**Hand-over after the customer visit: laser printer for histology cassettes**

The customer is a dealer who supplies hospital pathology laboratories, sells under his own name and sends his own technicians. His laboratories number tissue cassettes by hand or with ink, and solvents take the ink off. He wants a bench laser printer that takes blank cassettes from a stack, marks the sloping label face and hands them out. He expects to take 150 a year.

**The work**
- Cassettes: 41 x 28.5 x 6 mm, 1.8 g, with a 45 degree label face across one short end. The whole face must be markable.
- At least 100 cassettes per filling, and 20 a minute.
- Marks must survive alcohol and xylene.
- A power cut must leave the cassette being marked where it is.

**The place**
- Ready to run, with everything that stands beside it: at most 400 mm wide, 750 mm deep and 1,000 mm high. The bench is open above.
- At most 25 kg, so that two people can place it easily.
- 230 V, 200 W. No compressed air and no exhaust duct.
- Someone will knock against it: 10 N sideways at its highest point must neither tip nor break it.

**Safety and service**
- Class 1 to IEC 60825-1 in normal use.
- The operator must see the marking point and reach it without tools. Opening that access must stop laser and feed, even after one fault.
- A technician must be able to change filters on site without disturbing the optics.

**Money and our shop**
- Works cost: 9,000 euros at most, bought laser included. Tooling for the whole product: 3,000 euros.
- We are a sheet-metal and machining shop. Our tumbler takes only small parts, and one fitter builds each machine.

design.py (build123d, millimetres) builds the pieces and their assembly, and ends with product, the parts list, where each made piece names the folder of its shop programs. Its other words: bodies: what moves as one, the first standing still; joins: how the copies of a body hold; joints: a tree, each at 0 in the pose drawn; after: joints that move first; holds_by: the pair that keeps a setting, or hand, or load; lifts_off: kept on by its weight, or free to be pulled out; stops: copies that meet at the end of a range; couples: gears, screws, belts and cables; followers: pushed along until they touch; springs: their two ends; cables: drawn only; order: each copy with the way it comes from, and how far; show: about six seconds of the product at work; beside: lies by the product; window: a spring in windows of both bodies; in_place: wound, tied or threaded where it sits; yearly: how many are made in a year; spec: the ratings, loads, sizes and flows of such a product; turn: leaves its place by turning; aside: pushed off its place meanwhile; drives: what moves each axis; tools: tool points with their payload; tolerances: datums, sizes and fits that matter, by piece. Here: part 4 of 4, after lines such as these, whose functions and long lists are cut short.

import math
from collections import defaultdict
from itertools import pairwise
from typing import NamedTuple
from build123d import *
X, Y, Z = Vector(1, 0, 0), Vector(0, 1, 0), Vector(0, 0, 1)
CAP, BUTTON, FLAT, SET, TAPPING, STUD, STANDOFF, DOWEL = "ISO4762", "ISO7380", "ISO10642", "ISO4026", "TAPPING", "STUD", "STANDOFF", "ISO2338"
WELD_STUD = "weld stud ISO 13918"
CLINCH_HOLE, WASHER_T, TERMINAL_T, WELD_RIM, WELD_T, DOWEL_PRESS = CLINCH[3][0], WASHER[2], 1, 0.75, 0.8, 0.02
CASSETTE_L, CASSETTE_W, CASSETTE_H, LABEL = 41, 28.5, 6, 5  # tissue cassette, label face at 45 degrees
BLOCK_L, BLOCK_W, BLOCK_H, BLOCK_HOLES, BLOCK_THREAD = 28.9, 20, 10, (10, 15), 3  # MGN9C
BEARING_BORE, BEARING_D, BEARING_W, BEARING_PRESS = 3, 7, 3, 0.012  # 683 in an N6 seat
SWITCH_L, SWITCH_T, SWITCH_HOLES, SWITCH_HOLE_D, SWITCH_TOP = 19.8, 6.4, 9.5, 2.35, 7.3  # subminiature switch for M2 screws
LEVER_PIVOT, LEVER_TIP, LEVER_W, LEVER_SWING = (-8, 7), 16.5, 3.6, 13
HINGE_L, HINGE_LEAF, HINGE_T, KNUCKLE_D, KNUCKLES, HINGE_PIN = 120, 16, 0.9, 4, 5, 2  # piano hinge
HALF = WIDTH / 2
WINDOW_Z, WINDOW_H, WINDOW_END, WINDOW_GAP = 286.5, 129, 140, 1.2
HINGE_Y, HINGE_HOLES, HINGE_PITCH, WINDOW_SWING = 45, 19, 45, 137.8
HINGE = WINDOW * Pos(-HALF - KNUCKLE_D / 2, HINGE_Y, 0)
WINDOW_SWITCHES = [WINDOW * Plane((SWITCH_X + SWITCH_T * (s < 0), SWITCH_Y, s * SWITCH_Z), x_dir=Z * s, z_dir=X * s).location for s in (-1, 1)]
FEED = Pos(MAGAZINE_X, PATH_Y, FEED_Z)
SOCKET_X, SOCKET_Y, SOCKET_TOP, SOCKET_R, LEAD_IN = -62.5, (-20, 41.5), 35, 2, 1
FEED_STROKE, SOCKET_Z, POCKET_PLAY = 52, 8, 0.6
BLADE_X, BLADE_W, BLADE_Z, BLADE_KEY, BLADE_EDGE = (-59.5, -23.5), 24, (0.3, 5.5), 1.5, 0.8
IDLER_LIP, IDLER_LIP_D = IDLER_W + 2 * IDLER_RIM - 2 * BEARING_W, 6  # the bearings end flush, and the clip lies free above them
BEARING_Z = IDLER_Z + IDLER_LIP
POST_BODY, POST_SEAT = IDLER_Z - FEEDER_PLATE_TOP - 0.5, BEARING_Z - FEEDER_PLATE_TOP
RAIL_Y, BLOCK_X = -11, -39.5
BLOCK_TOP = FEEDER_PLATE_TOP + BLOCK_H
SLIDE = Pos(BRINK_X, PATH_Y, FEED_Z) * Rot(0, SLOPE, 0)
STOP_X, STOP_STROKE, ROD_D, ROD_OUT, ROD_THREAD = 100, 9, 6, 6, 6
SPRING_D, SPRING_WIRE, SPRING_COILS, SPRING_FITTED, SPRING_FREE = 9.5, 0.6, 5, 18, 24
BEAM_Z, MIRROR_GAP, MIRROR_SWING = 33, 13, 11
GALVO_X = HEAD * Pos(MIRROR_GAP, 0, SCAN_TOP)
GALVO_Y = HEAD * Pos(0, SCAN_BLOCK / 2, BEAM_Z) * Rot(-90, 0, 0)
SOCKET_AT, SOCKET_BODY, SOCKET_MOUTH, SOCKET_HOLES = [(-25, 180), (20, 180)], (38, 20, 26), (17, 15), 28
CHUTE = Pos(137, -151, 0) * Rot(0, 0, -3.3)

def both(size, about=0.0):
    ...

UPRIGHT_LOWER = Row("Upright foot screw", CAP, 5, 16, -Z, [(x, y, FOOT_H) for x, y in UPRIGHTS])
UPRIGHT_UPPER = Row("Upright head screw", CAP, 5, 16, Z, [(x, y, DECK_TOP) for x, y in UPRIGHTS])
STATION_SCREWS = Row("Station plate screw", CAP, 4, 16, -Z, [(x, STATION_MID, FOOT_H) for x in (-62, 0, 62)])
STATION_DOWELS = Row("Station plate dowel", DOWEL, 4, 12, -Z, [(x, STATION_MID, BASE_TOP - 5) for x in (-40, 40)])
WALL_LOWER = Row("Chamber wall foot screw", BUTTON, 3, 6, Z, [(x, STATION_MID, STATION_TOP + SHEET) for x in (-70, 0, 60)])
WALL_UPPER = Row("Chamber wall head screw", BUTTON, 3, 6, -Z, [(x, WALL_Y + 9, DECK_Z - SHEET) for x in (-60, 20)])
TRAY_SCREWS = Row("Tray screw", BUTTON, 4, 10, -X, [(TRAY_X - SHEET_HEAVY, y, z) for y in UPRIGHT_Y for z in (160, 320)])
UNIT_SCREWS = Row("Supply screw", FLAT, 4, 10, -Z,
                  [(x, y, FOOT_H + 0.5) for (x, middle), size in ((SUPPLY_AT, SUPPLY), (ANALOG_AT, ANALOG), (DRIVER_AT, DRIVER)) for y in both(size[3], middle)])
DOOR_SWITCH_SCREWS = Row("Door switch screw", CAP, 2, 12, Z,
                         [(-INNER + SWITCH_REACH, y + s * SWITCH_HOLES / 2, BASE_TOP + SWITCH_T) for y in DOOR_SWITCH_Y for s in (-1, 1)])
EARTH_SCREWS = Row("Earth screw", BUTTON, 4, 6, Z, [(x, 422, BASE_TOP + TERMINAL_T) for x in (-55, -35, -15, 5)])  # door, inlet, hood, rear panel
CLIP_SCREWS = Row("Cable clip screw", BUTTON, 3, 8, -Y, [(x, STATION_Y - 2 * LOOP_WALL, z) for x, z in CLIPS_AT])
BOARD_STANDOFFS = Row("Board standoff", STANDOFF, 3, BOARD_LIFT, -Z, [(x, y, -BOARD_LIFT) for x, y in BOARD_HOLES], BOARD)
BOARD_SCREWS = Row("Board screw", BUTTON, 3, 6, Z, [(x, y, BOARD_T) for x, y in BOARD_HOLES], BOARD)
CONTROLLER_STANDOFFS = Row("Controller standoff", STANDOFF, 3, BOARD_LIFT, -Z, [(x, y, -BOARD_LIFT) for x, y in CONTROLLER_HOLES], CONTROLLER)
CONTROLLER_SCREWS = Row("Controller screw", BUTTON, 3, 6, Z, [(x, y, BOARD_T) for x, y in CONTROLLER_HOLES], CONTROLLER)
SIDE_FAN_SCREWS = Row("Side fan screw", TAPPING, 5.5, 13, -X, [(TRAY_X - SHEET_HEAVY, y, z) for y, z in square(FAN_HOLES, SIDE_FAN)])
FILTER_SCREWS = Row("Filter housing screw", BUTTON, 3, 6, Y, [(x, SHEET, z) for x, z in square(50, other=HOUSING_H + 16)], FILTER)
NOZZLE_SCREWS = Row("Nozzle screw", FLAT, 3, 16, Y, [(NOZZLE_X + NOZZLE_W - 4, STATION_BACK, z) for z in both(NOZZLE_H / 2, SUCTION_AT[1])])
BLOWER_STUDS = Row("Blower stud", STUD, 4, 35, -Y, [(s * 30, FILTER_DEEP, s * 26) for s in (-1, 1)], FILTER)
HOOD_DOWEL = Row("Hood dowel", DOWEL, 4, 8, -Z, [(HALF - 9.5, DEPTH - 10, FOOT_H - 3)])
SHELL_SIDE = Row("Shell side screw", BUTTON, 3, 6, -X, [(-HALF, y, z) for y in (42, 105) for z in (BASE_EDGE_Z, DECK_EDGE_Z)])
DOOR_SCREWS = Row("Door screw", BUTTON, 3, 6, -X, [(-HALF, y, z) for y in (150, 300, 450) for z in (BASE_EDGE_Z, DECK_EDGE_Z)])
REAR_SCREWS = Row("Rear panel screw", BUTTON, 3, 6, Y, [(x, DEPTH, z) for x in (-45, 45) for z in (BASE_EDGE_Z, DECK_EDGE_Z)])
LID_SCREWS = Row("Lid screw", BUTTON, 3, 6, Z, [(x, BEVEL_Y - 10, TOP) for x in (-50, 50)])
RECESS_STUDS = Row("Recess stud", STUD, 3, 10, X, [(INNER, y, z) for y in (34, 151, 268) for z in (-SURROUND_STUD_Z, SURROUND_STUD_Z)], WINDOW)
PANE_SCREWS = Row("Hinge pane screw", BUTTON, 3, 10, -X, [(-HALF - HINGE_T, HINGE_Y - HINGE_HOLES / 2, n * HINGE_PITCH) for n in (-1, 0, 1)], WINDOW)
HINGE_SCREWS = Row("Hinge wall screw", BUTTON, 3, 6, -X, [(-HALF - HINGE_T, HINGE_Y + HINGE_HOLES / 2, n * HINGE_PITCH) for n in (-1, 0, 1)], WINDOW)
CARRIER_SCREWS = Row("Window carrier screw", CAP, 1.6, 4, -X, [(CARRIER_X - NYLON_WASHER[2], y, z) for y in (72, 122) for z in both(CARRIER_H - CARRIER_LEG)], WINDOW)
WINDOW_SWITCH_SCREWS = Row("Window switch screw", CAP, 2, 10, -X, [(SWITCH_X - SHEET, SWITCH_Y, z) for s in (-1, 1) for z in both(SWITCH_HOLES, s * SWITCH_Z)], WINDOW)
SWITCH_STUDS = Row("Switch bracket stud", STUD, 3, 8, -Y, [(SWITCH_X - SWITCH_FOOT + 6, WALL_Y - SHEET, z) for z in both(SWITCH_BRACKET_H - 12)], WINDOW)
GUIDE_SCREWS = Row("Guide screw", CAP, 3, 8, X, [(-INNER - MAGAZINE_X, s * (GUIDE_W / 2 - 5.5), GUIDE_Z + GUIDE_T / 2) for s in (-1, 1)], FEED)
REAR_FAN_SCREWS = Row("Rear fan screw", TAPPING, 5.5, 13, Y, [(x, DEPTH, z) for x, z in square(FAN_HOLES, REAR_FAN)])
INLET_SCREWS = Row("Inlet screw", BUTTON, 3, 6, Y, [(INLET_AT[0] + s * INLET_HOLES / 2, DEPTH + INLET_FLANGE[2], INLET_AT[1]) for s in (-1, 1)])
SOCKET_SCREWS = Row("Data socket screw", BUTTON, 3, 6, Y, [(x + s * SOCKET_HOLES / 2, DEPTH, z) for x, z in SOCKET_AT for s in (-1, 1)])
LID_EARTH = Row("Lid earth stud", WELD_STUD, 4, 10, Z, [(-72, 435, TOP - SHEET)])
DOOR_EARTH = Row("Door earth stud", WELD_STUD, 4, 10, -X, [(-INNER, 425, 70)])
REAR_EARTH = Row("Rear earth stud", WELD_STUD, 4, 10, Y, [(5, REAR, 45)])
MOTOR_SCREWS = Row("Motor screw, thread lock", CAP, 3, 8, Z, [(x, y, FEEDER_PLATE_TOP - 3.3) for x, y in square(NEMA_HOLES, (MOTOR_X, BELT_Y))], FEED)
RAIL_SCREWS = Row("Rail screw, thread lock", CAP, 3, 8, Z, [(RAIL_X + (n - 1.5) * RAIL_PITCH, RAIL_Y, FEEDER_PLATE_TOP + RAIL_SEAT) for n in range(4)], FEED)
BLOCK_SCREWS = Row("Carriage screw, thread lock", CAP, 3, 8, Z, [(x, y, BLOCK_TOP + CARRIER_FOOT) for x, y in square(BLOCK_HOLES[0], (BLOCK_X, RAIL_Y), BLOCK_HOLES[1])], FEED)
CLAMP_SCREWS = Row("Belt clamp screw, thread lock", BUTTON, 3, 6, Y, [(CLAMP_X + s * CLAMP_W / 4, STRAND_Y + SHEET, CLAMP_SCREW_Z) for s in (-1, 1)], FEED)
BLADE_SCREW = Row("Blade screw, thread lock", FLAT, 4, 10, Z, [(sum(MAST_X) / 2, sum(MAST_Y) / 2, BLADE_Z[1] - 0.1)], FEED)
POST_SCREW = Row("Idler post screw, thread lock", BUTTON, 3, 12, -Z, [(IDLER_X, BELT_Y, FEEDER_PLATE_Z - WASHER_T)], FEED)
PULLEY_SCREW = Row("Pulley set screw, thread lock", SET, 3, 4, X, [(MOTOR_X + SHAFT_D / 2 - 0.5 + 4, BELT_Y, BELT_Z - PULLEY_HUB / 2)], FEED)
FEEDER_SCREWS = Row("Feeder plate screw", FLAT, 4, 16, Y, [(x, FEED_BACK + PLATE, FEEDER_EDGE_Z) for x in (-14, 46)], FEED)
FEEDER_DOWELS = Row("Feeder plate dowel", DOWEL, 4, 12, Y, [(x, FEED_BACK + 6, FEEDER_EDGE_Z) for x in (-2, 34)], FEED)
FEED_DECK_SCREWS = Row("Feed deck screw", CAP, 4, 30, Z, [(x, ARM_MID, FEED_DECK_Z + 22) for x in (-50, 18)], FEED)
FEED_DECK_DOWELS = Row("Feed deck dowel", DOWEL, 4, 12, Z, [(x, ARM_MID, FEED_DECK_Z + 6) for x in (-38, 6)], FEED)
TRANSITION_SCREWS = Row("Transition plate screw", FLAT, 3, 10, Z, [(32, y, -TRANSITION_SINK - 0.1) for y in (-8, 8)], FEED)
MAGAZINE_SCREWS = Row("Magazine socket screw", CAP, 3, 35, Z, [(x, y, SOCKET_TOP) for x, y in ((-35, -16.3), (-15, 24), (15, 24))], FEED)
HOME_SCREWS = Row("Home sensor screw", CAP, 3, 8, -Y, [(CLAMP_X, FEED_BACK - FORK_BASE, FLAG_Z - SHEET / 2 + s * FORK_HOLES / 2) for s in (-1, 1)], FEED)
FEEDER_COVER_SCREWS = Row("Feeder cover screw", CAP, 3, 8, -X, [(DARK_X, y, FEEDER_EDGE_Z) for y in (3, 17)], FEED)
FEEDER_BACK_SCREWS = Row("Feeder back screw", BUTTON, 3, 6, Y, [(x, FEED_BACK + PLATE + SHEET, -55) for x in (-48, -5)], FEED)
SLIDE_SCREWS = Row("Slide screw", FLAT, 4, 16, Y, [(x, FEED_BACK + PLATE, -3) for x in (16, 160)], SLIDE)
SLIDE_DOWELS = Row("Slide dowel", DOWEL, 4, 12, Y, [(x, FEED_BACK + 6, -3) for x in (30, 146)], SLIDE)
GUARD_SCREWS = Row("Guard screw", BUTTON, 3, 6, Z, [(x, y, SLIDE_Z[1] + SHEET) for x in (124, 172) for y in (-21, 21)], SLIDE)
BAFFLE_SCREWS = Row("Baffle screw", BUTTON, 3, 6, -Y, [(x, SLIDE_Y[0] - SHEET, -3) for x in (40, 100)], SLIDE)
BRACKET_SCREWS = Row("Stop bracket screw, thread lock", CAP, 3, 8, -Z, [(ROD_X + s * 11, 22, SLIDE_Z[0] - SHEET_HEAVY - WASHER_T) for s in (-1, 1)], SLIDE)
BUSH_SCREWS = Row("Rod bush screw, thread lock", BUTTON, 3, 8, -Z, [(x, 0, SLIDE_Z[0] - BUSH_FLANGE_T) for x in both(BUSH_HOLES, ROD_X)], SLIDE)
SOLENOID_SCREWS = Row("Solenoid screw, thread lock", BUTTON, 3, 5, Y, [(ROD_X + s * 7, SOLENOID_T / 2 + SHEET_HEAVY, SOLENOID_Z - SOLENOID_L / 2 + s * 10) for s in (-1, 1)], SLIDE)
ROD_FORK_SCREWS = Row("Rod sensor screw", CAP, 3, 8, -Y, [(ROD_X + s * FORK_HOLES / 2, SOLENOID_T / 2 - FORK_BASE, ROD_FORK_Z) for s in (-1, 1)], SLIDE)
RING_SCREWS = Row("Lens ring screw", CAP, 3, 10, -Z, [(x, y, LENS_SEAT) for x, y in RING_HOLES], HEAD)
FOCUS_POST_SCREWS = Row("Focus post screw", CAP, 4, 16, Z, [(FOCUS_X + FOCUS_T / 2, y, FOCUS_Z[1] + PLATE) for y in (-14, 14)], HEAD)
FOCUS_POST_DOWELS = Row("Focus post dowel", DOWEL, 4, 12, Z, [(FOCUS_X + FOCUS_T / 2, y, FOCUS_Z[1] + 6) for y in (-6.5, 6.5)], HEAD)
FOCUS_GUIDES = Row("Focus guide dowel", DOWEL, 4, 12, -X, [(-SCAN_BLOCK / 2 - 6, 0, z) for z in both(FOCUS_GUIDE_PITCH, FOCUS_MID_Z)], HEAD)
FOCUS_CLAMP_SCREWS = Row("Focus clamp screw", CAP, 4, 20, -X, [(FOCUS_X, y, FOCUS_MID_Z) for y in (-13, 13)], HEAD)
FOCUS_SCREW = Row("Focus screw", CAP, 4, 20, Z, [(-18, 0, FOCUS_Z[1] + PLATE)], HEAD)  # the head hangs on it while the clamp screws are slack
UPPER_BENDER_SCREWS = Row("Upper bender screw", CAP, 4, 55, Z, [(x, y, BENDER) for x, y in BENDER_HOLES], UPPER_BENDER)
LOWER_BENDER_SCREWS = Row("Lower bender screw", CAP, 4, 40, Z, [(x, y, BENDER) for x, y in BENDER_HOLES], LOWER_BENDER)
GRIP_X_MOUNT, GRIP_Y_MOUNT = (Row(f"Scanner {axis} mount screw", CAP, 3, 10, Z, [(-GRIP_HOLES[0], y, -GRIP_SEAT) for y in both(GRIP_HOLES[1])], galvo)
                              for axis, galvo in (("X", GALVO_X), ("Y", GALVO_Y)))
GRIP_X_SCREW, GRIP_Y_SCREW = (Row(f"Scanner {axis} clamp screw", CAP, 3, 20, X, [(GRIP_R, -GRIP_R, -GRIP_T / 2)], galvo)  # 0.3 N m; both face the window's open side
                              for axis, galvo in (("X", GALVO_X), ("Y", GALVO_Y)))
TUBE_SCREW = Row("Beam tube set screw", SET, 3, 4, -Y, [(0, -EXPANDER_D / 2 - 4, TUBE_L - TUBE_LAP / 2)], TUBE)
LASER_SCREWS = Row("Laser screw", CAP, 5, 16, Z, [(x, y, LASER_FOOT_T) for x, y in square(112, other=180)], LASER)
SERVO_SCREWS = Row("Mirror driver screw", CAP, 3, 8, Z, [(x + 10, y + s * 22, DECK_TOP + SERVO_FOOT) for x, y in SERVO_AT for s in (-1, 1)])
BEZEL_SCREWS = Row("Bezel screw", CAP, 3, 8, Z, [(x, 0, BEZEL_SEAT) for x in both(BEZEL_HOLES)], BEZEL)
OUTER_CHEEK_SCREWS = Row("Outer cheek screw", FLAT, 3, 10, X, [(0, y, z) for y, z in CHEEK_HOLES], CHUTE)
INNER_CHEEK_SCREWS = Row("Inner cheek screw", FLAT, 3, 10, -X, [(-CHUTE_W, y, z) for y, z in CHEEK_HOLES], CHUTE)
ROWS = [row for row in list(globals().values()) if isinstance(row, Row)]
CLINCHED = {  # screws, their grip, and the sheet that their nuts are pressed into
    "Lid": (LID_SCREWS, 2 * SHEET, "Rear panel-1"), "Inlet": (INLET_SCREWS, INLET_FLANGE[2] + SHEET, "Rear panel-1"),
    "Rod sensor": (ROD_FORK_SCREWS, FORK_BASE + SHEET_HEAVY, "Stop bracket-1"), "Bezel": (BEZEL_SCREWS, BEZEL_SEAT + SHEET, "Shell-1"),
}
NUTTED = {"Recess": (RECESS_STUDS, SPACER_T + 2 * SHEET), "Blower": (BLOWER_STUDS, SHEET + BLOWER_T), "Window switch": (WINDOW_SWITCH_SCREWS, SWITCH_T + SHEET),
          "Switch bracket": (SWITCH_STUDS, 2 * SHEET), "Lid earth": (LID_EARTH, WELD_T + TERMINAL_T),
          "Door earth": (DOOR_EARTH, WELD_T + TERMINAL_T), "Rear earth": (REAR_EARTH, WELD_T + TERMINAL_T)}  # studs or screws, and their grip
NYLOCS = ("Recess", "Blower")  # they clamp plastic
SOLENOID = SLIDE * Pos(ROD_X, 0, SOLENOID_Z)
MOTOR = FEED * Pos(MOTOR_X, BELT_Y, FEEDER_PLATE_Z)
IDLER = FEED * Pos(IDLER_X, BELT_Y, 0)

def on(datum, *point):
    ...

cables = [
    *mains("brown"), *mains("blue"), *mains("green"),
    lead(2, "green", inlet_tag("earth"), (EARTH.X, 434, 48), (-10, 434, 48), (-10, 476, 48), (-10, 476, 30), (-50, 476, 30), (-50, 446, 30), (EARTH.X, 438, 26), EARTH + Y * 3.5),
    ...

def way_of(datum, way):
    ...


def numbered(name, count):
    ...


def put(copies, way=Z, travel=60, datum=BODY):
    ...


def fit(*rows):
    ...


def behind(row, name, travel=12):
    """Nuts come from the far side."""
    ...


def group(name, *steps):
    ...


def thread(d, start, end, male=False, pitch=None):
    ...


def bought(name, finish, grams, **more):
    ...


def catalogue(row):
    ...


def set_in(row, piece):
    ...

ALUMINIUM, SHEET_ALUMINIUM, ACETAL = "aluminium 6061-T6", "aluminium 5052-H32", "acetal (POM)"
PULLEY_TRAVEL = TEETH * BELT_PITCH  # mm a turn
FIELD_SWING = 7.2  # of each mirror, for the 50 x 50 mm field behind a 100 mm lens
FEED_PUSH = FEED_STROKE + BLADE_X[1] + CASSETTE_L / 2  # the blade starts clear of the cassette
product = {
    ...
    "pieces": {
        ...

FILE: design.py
        "Marking controller": bought("laser marking controller 5 V with USB, Ethernet and XY2-100", "green plastic", 70),
        "Mains inlet": bought("IEC C14 inlet 250 V 6 A with fuse T4 A, switch and filter", "black plastic", 60),
        **{name: bought(kind, "black plastic", 15, threads=[thread(3, (x, 0, 0), (x, 0, -6)) for x in both(SOCKET_HOLES)]) for name, kind in (
            ("USB socket", "USB-B panel socket"), ("Network socket", "RJ45 panel socket"))},
        **{name: bought("ring terminal M4 with toothed washer", "brass", 0.3, material="copper") for name in ("Earth terminal", "Base earth terminal")},
        "Cassette": bought("tissue cassette 41 x 28.5 x 6", "white plastic", 1.8, material=ACETAL, prop=True),
        "Cassette stack": bought("stack of 111 tissue cassettes", "white plastic", 200, material=ACETAL, prop=True),
        **{row.name: {"bought": catalogue(row)} for row in ROWS},
        **{row.name: {"bought": catalogue(row), "finish": "stainless steel"} for row in (BEZEL_SCREWS, OUTER_CHEEK_SCREWS, INNER_CHEEK_SCREWS)},
        **{row.name: {"bought": catalogue(row), "material": "mild steel S235"} for row in ROWS if row.kind == STUD},
        **{row.name: {"bought": catalogue(row), "finish": "copper", "material": "mild steel S235",
                      "threads": [thread(row.d, (0, 0, WELD_T), (0, 0, row.length), True)]} for row in ROWS if row.kind == WELD_STUD},
        **{f"{name} clinch nut": {"bought": "CLINCH M3"} for name in CLINCHED},
        **{f"{name} nut": {"bought": f"{'ISO10511' if name in NYLOCS else 'ISO4032'} M{row.d:g}"} for name, (row, _) in NUTTED.items()},
    },
    "bodies": {
        "frame": ["Base plate-1"],
        "pusher": ["Rail carriage-1", "Pusher carrier-1", "Belt clamp-1", "Pusher blade-1", *BLOCK_SCREWS.names(), *CLAMP_SCREWS.names(), *BLADE_SCREW.names()],
        "feed rotor": ["Feed motor shaft-1", "Pulley-1", *PULLEY_SCREW.names()],
        "idler": ["Idler-1", *numbered("Idler bearing outer ring", 2)],
        "rod": ["Stop rod-1", "Stop solenoid plunger-1", "Rod buffer-1"],
        "mirror X": ["Mirror X rotor-1", "Mirror X-1"],
        "mirror Y": ["Mirror Y rotor-1", "Mirror Y-1"],
        "window": ["Window pane-1", "Window carrier-1", "Hinge strip-1", "Window hinge leaf-1", *PANE_SCREWS.names(), *CARRIER_SCREWS.names(),
                   *numbered("Window carrier washer", 4)],
        "lower lever": ["Interlock lever-1"],
        "upper lever": ["Interlock lever-2"],
        "stack": ["Cassette stack-1"],
        "blank cassette": ["Cassette-1"],
        "marked cassette": ["Cassette-2"],
    },
    "joins": [
        ["Left wall-1", "Shell-1", "weld"], ["Lid-1", "Shell-1", "weld"], ["Lid-1", "Left wall-1", "weld"],  # TIG, ground flush
        ["Window frame-1", "Shell-1", "weld"], ["Hinge post-1", "Left wall-1", "weld"],  # spot welds
        ["Window pane-1", "Window carrier-1", "glue"],  # elastic adhesive beside the screws; its 0.2 mm bond line is left out
        ["Magazine floor-1", "Magazine-1", "glue"],  # solvent cement
        ["Stop rod-1", "Stop solenoid plunger-1", "glue"],  # thread lock on the stud
        ["Beam tube seal-1", "Beam tube-1", "glue"], ["Filter gasket-1", "Station plate-1", "glue"], ["Inlet boot-1", "Mains inlet-1", "press"],
        ["Front seal-1", "Shell-1", "glue"], ["Side seal-1", "Recess panel-1", "glue"], *[[name, "Station plate-1", "glue"] for name in numbered("Station seal", 2)],
        ["Mirror X-1", "Mirror X rotor-1", "glue"], ["Mirror Y-1", "Mirror Y rotor-1", "glue"],
        ["Scanner clamp-1", "Mirror X motor-1", "clamp"], ["Scanner clamp-2", "Mirror Y motor-1", "clamp"],
        # bushings and grommets snap in by fingers and lips that are left out
        ["Station grommet-1", "Station plate-1", "press"], *[[name, "Optical deck-1", "press"] for name in ("Deck grommet-1", *numbered("Cable bushing", 2))],
        # clinch nuts, studs and standoffs hold by sheet that flows into their undercut, which is left out
        *[[ring, "Idler-1", "press"] for ring in numbered("Idler bearing outer ring", 2)],
        *set_in(STATION_DOWELS, "Station plate-1"), *set_in(SLIDE_DOWELS, "Slide-1"), *set_in(FEEDER_DOWELS, "Feeder plate-1"), *set_in(FEED_DECK_DOWELS, "Station plate-1"),
        *set_in(HOOD_DOWEL, "Base plate-1"), *set_in(FOCUS_POST_DOWELS, "Focus post-1"), *set_in(FOCUS_GUIDES, "Scan block-1"),
        *set_in(RECESS_STUDS, "Window frame-1"), *set_in(BLOWER_STUDS, "Filter housing-1"), *set_in(SWITCH_STUDS, "Chamber wall-1"),
        *set_in(LID_EARTH, "Lid-1"), *set_in(DOOR_EARTH, "Service door-1"), *set_in(REAR_EARTH, "Rear panel-1"),
        *set_in(BOARD_STANDOFFS, "Electronics tray-1"), *set_in(CONTROLLER_STANDOFFS, "Electronics tray-1"),
        *[[nut, piece, "press"] for name, (row, _, piece) in CLINCHED.items() for nut in numbered(f"{name} clinch nut", len(row.points))],
        ["Magazine floor-1", "Feed deck-1", "rests"],
    ],
    "joints": [
        {"name": "feed", "type": "slide", "on": "frame", "moves": "pusher", "at": on(FEED, BLOCK_X, RAIL_Y, BLOCK_TOP - BLOCK_H / 2), "axis": X, "range": [0, FEED_STROKE]},
        {"name": "feed motor", "type": "hinge", "on": "frame", "moves": "feed rotor", "at": MOTOR.position, "axis": Z},
        {"name": "idler", "type": "hinge", "on": "frame", "moves": "idler", "at": on(IDLER, 0, 0, BEARING_Z + BEARING_W), "axis": Z},
        {"name": "stop rod", "type": "slide", "on": "frame", "moves": "rod", "at": SOLENOID.position, "axis": way_of(SLIDE, -Z), "range": [0, STOP_STROKE]},
        {"name": "mirror X", "type": "hinge", "on": "frame", "moves": "mirror X", "at": GALVO_X.position, "axis": Z, "range": [-MIRROR_SWING, MIRROR_SWING]},
        {"name": "mirror Y", "type": "hinge", "on": "frame", "moves": "mirror Y", "at": GALVO_Y.position, "axis": Y, "range": [-MIRROR_SWING, MIRROR_SWING]},
        {"name": "window", "type": "hinge", "on": "frame", "moves": "window", "at": HINGE.position, "axis": -Z, "range": [0, WINDOW_SWING],
         "holds_by": ["Window magnet-1", "Window carrier-1"]},
        # the door's switches are the same, and stay pressed while the door is screwed on
        *[{"name": f"{name} interlock", "type": "hinge", "on": "frame", "moves": f"{name} lever", "at": on(place, *LEVER_PIVOT, SWITCH_T / 2),
           "axis": way_of(place, Z), "range": [0, LEVER_SWING]} for name, place in zip(("lower", "upper"), WINDOW_SWITCHES)],
        # the cassettes are loose: the blade pushes the first until it tips on to the slide, and the second falls into the chute
        {"name": "stack drop", "type": "slide", "on": "frame", "moves": "stack", "at": on(FEED, 0, 0, SOCKET_TOP), "axis": -Z, "range": [0, CASSETTE_H],
         "after": {"cassette in": FEED_PUSH}, "lifts_off": True, "holds_by": ["Cassette stack-1", "Cassette-1"]},
        {"name": "cassette in", "type": "slide", "on": "frame", "moves": "blank cassette", "at": FEED.position, "axis": X, "range": [0, FEED_PUSH], "lifts_off": True},
        {"name": "cassette out", "type": "slide", "on": "frame", "moves": "marked cassette", "at": on(SLIDE, STOP_X - CASSETTE_L / 2, 0, 0), "axis": way_of(SLIDE, X),
         "range": [0, 115], "after": {"stop rod": STOP_STROKE}, "lifts_off": True},
    ],
    "stops": [
        {"joint": "feed", "at": 0, "between": ["Rail carriage-1", "End buffer-1"]},
        {"joint": "feed", "at": FEED_STROKE, "between": ["Rail carriage-1", "End buffer-2"]},
        {"joint": "stop rod", "at": 0, "between": ["Rod buffer-1", "Rod bush-1"]},
        {"joint": "stop rod", "at": STOP_STROKE, "between": ["Stop solenoid plunger-1", "Stop solenoid-1"]},
        {"joint": "window", "at": 0, "between": ["Window carrier-1", "Window magnet-1"]},
        {"joint": "window", "at": WINDOW_SWING, "between": ["Window pane-1", "Magazine socket-1"]},
    ],
    "couples": [
        # the motor turns the pulley, and the belt draws the clamp; the pusher's travel is the axis that is commanded
        {"follows": "feed motor", "drive": "feed", "ratio": 360 / PULLEY_TRAVEL, "between": ["Pulley-1", "Belt clamp-1"], "belt": "Belt-1"},
        {"follows": "idler", "drive": "feed motor", "between": ["Idler-1", "Pulley-1"], "belt": "Belt-1"},
    ],
    "followers": [
        *[{"joint": f"{name} interlock", "between": [f"Interlock lever-{n}", "Window carrier-1"], "toward": 1} for n, name in ((1, "lower"), (2, "upper"))],
    ],
    "springs": [{"copy": "Rod spring-1", "from": ["frame", SOLENOID.position], "to": ["rod", on(SOLENOID, 0, 0, SPRING_FITTED)]}],
    "drives": [
        {"joint": "feed", "by": ["Feed motor-1", "Feed motor shaft-1"], "rated": 20, "peak": 23, "speed": 150},
        {"joint": "stop rod", "by": ["Stop solenoid-1", "Stop solenoid plunger-1"], "rated": 5, "peak": 7, "speed": 100},
        {"joint": "mirror X", "by": ["Mirror X motor-1", "Mirror X rotor-1"], "rated": 0.003, "peak": 0.015, "speed": 1400},
        {"joint": "mirror Y", "by": ["Mirror Y motor-1", "Mirror Y rotor-1"], "rated": 0.003, "peak": 0.015, "speed": 1400},
    ],
    "tools": [{"on": "Pusher blade-1", "at": on(FEED, BLADE_X[1], 0, 3), "payload_kg": 0.2}],
    "cables": cables,
    "order": [
        put("Base plate-1"), *fit(HOOD_DOWEL), put(numbered("Foot", 4), -Z, 10), put(numbered("Base earth terminal", 4), Z, 10), *fit(EARTH_SCREWS),
        put(numbered("Upright", 4)), *fit(UPRIGHT_LOWER),
        *[put([f"{name} supply-1", f"{name} supply cover-1"], Z, 340) for name in ("Main", "Mirror")], put("Laser driver-1", Z, 340), *fit(UNIT_SCREWS),
        *[put([f"Interlock switch-{n}", f"Interlock lever-{n}"]) for n in (3, 4)], *fit(DOOR_SWITCH_SCREWS),
        group("slide", put("Slide-1"), *fit(SLIDE_DOWELS), put("Rod bush-1", -Z, 20, SLIDE), *fit(BUSH_SCREWS),
              put(["Cassette sensor-2", "Cassette sensor-3"], -Z, 20, SLIDE), put(["Sensor lock nut-2", "Sensor lock nut-3"], -Z, 15, SLIDE),
              group("stop", put("Stop bracket-1"), behind(ROD_FORK_SCREWS, "Rod sensor clinch nut"),
                    group("solenoid", put(["Stop solenoid-1", "Stop solenoid plunger-1"]), put("Rod spring-1", Z, 30, SLIDE),
                          put("Stop rod-1", Z, 10, SLIDE), put("Rod buffer-1", Z, 30, SLIDE)),
                    put("@solenoid", -Y, 30), *fit(SOLENOID_SCREWS), put("Slot sensor-2", -Y, 30), *fit(ROD_FORK_SCREWS)),
              put("@stop", -Z, 40, SLIDE), put(numbered("Stop bracket washer", 2), -Z, 10, SLIDE), *fit(BRACKET_SCREWS),
              put("Cassette-2", Z, 20, SLIDE),  # it comes down the slide in use
              put("Top guard-1", Z, 20, SLIDE), *fit(GUARD_SCREWS), put("Beam baffle-1", -Y, 20), *fit(BAFFLE_SCREWS)),
        group("feeder", put("Feeder plate-1"), *fit(FEEDER_DOWELS), put(["Feed motor-1", "Feed motor shaft-1"], -Z, 30), *fit(MOTOR_SCREWS),
              put("Pulley-1", Z, 20), *fit(PULLEY_SCREW),
              group("idler", put("Idler-1"), *[put([f"Idler bearing inner ring-{n}", f"Idler bearing outer ring-{n}"], Z, 12) for n in (1, 2)]),
              put("Idler post-1"), put("Idler post washer-1", -Z, 10), *fit(POST_SCREW), put("@idler", Z, 15), put("Idler clip-1", -X, 12),
              {"put": ["Belt-1"], "in_place": "wound"},  # an endless belt, slipped over both wheels while the post is slack
              put(["Rail-1", "Rail carriage-1"]), put(RAIL_SCREWS.names()[2:], Z, 15),
              {**put(RAIL_SCREWS.names()[:2], Z, 15), "aside": {"Rail carriage-1": [FEED_STROKE, 0, 0]}}, put(numbered("End buffer", 2), Z, 20),
              put("Pusher carrier-1", -Y, 30), *fit(BLOCK_SCREWS), put("Belt clamp-1", Z, 30), *fit(CLAMP_SCREWS)),
        group("feed deck", put("Feed deck-1"), put("Cassette sensor-1", -Z, 25), put("Sensor lock nut-1", -Z, 15), put("Transition plate-1"), *fit(TRANSITION_SCREWS)),
        group("filter", put("Filter housing-1"), *fit(BLOWER_STUDS), put("Blower-1", Y, 40), behind(BLOWER_STUDS, "Blower nut")),
        group("station", put("Station plate-1"), put("Station grommet-1", -Y, 15), *fit(STATION_DOWELS, FEED_DECK_DOWELS), put("Slot sensor-1", -Y, 20), *fit(HOME_SCREWS),
              put(numbered("Cable clip", 2), -Y, 15), *fit(CLIP_SCREWS),
              put("@slide", -Y, 20), *fit(SLIDE_SCREWS), put("@feeder", -Y, 30), *fit(FEEDER_SCREWS),
              put("@feed deck", Z, 40), *fit(FEED_DECK_SCREWS), put("Pusher blade-1", Z, 20), *fit(BLADE_SCREW),
              put("Magazine socket-1", Z, 20), *fit(MAGAZINE_SCREWS),
              put("Fume nozzle-1", Z, 50), *fit(NOZZLE_SCREWS), put(numbered("Station seal", 2), X, 10),
              put("Filter gasket-1", Y, 10), put("@filter", Y, 20), *fit(FILTER_SCREWS)),
        put("@station", Z, 340), *fit(STATION_SCREWS),
        group("tray", put("Electronics tray-1"), *fit(BOARD_STANDOFFS, CONTROLLER_STANDOFFS), put("Fan-1", X, 20), *fit(SIDE_FAN_SCREWS),
              put(["Motion board-1", "Marking controller-1"], -X, 20), *fit(BOARD_SCREWS, CONTROLLER_SCREWS)),
        put("@tray", Z, 220), *fit(TRAY_SCREWS),
        group("switches", put("Switch bracket-1"), *[put([f"Interlock switch-{n}", f"Interlock lever-{n}"], X, 20) for n in (1, 2)],
              *fit(WINDOW_SWITCH_SCREWS), behind(WINDOW_SWITCH_SCREWS, "Window switch nut")),
        group("chamber wall", put("Chamber wall-1"), *fit(SWITCH_STUDS), put(numbered("Window magnet", 2), -Y, 12), put(numbered("Window magnet nut", 2), Y, 12),
              put("@switches", Y, 20), behind(SWITCH_STUDS, "Switch bracket nut")),
        put("@chamber wall", Z, 140), *fit(WALL_LOWER),
        group("scanner X", put(["Mirror X motor-1", "Mirror X rotor-1"]), put("Mirror X-1", -Z, 8)),
        group("scanner Y", put(["Mirror Y motor-1", "Mirror Y rotor-1"]), put("Mirror Y-1", -Y, 8)),
        group("focus post", put("Focus post-1"), *fit(FOCUS_POST_DOWELS)),
        group("scan head", put("Scan block-1"), *fit(FOCUS_GUIDES), put("Scanner clamp-1", Z, 15), put("Scanner clamp-2", Y, 15),
              put("@scanner X", Z, 40), put("@scanner Y", Y, 45), *fit(GRIP_X_MOUNT, GRIP_Y_MOUNT, GRIP_X_SCREW, GRIP_Y_SCREW),  # the clamps settle on the barrels first
              put("Lens ring-1", -Z, 10), *fit(RING_SCREWS), put("Beam bender-2", -Y, 15), *fit(LOWER_BENDER_SCREWS), put("@focus post", -X, 15), *fit(FOCUS_CLAMP_SCREWS)),
        group("optics", put("Optical deck-1"), put(["Deck grommet-1", *numbered("Cable bushing", 2)], Z, 15), put("@scan head", -Z, 30), *fit(FOCUS_POST_SCREWS, FOCUS_SCREW),
              put("Laser-1", Z, 70), *fit(LASER_SCREWS), put("Beam expander-1", -Y, 10), put("Beam tube-1", -Y, 30), *fit(TUBE_SCREW),
              put("Drop tube-1", Z, 40), put("Beam tube seal-1", -Y, 4), {"put": ["Beam bender-1"], "path": [[0, 0, 3], [0, -20, 0]]}, *fit(UPPER_BENDER_SCREWS),
              put("Lens-1", -Z, 15), put(numbered("Mirror driver", 2)), *fit(SERVO_SCREWS)),
        put("@optics", Z, 100), *fit(UPRIGHT_UPPER, WALL_UPPER),
        group("window frame", put("Window frame-1"), *fit(RECESS_STUDS)),
        group("left wall", put("Left wall-1"), put("Hinge post-1", X, 10)),
        group("hood", put("Shell-1"), behind(BEZEL_SCREWS, "Bezel clinch nut"), put("@window frame", -X, 20), put("@left wall", -X, 20), put("Lid-1"),
              *fit(LID_EARTH), put("Earth terminal-1", -Z, 15), behind(LID_EARTH, "Lid earth nut"),
              put("Port bezel-1", X, 20), *fit(BEZEL_SCREWS), put("Magazine guide-1", -X, 20), *fit(GUIDE_SCREWS),
              put("Recess spacer-1", -X, 20), put("Recess panel-1", -X, 20), behind(RECESS_STUDS, "Recess nut"),
              put("Side seal-1", -X, 20), put("Front seal-1", -Z, 40)),
        {"put": ["@hood"], "path": [[0, -150, 0], [3, 0, 0], [0, -350, 0]]}, *fit(SHELL_SIDE),  # its right wall is held off the station's seal until the last 150
        group("window", put("Window pane-1"), put("Window carrier-1", -X, 20), put(numbered("Window carrier washer", 4), -X, 10), *fit(CARRIER_SCREWS),
              put(["Window hinge-1", "Window hinge leaf-1"], -X, 10), put("Hinge strip-1", X, 10), *fit(PANE_SCREWS)),
        {**put("@window", -Y, 150), "turn": {"at": [-HALF, HINGE_Y + HINGE_LEAF, WINDOW_Z], "axis": -Z, "angle": 9}}, *fit(HINGE_SCREWS),  # the tongues swing into their slots
        group("rear", put("Rear panel-1"), behind(LID_SCREWS, "Lid clinch nut"), behind(INLET_SCREWS, "Inlet clinch nut"), *fit(REAR_EARTH),
              put("Earth terminal-3", -Y, 15), behind(REAR_EARTH, "Rear earth nut"), put("Mains inlet-1", Y, 45), *fit(INLET_SCREWS), put("Inlet boot-1", -Y, 35),
              put(["USB socket-1", "Network socket-1", "Fan-2"], -Y, 30), *fit(SOCKET_SCREWS, REAR_FAN_SCREWS)),
        put("@rear", Y, 60), *fit(REAR_SCREWS, LID_SCREWS),
        group("filters", put("Filter drawer-1"), put("Carbon filter-1", -Y, 35), put("HEPA filter-1", -Y, 20)),
        {"put": ["@filters"], "path": [[-76, 0, 0], [0, 5, 0], [-60, 0, 0]]},
        group("door", put("Service door-1"), *fit(DOOR_EARTH), put("Earth terminal-2", X, 15), behind(DOOR_EARTH, "Door earth nut")),

        put("@door", -X, 110), *fit(DOOR_SCREWS),
        put("Feeder back-1", Y, 20), *fit(FEEDER_BACK_SCREWS), put("Motor cover-1", -X, 100), put("Feeder cover-1", -X, 100), *fit(FEEDER_COVER_SCREWS),
        # the magazine is filled on the bench, lying nearly level
        group("magazine", put("Magazine-1"), put("Magazine floor-1", -Z, 10), put("Cassette-1", X, 50), put("Cassette stack-1", Z, 690)),
        put("@magazine", Z, 230),
        group("chute", put("Chute floor-1"), put("Outer cheek-1", X, 20, CHUTE), put("Chute back-1", Z, 100), *fit(OUTER_CHEEK_SCREWS),
              put("Inner cheek-1", -X, 20, CHUTE), *fit(INNER_CHEEK_SCREWS)),
        put("@chute", X, 60),
    ],
    "tolerances": {
        "Idler": {"features": [{"at": [0, 0, IDLER_LIP + BEARING_W], "d": BEARING_D - BEARING_PRESS, "size": "JS6"}]},
        "Idler post": {"features": [{"at": [0, 0, POST_SEAT + BEARING_W], "d": BEARING_BORE, "size": "h6"}]},
    },
    "beside": ["Chute floor-1"],
    "show": [
        {"move": {"mirror X": -FIELD_SWING, "mirror Y": FIELD_SWING}, "seconds": 0.3}, {"move": {"mirror X": FIELD_SWING}, "seconds": 0.3},
        {"move": {"mirror X": -FIELD_SWING, "mirror Y": -FIELD_SWING}, "seconds": 0.3}, {"move": {"mirror X": 0, "mirror Y": 0}, "seconds": 0.3},
        {"move": {"stop rod": STOP_STROKE}, "seconds": 0.3}, {"move": {"cassette out": 115}, "seconds": 0.7}, {"move": {"stop rod": 0}, "seconds": 0.3},
        {"move": {"feed": FEED_STROKE, "cassette in": FEED_PUSH}, "seconds": 0.8}, {"move": {"feed": 0}, "seconds": 0.6},
        {"move": {"stack drop": CASSETTE_H}, "seconds": 0.2},
        {"move": {"window": WINDOW_SWING}, "seconds": 1}, {"move": {"window": 0}, "seconds": 0.9},  # laser, feed and stop are dead while it is open
    ],
    "spec": {"grams": 21500, "volts": 230, "watts": 200},
}
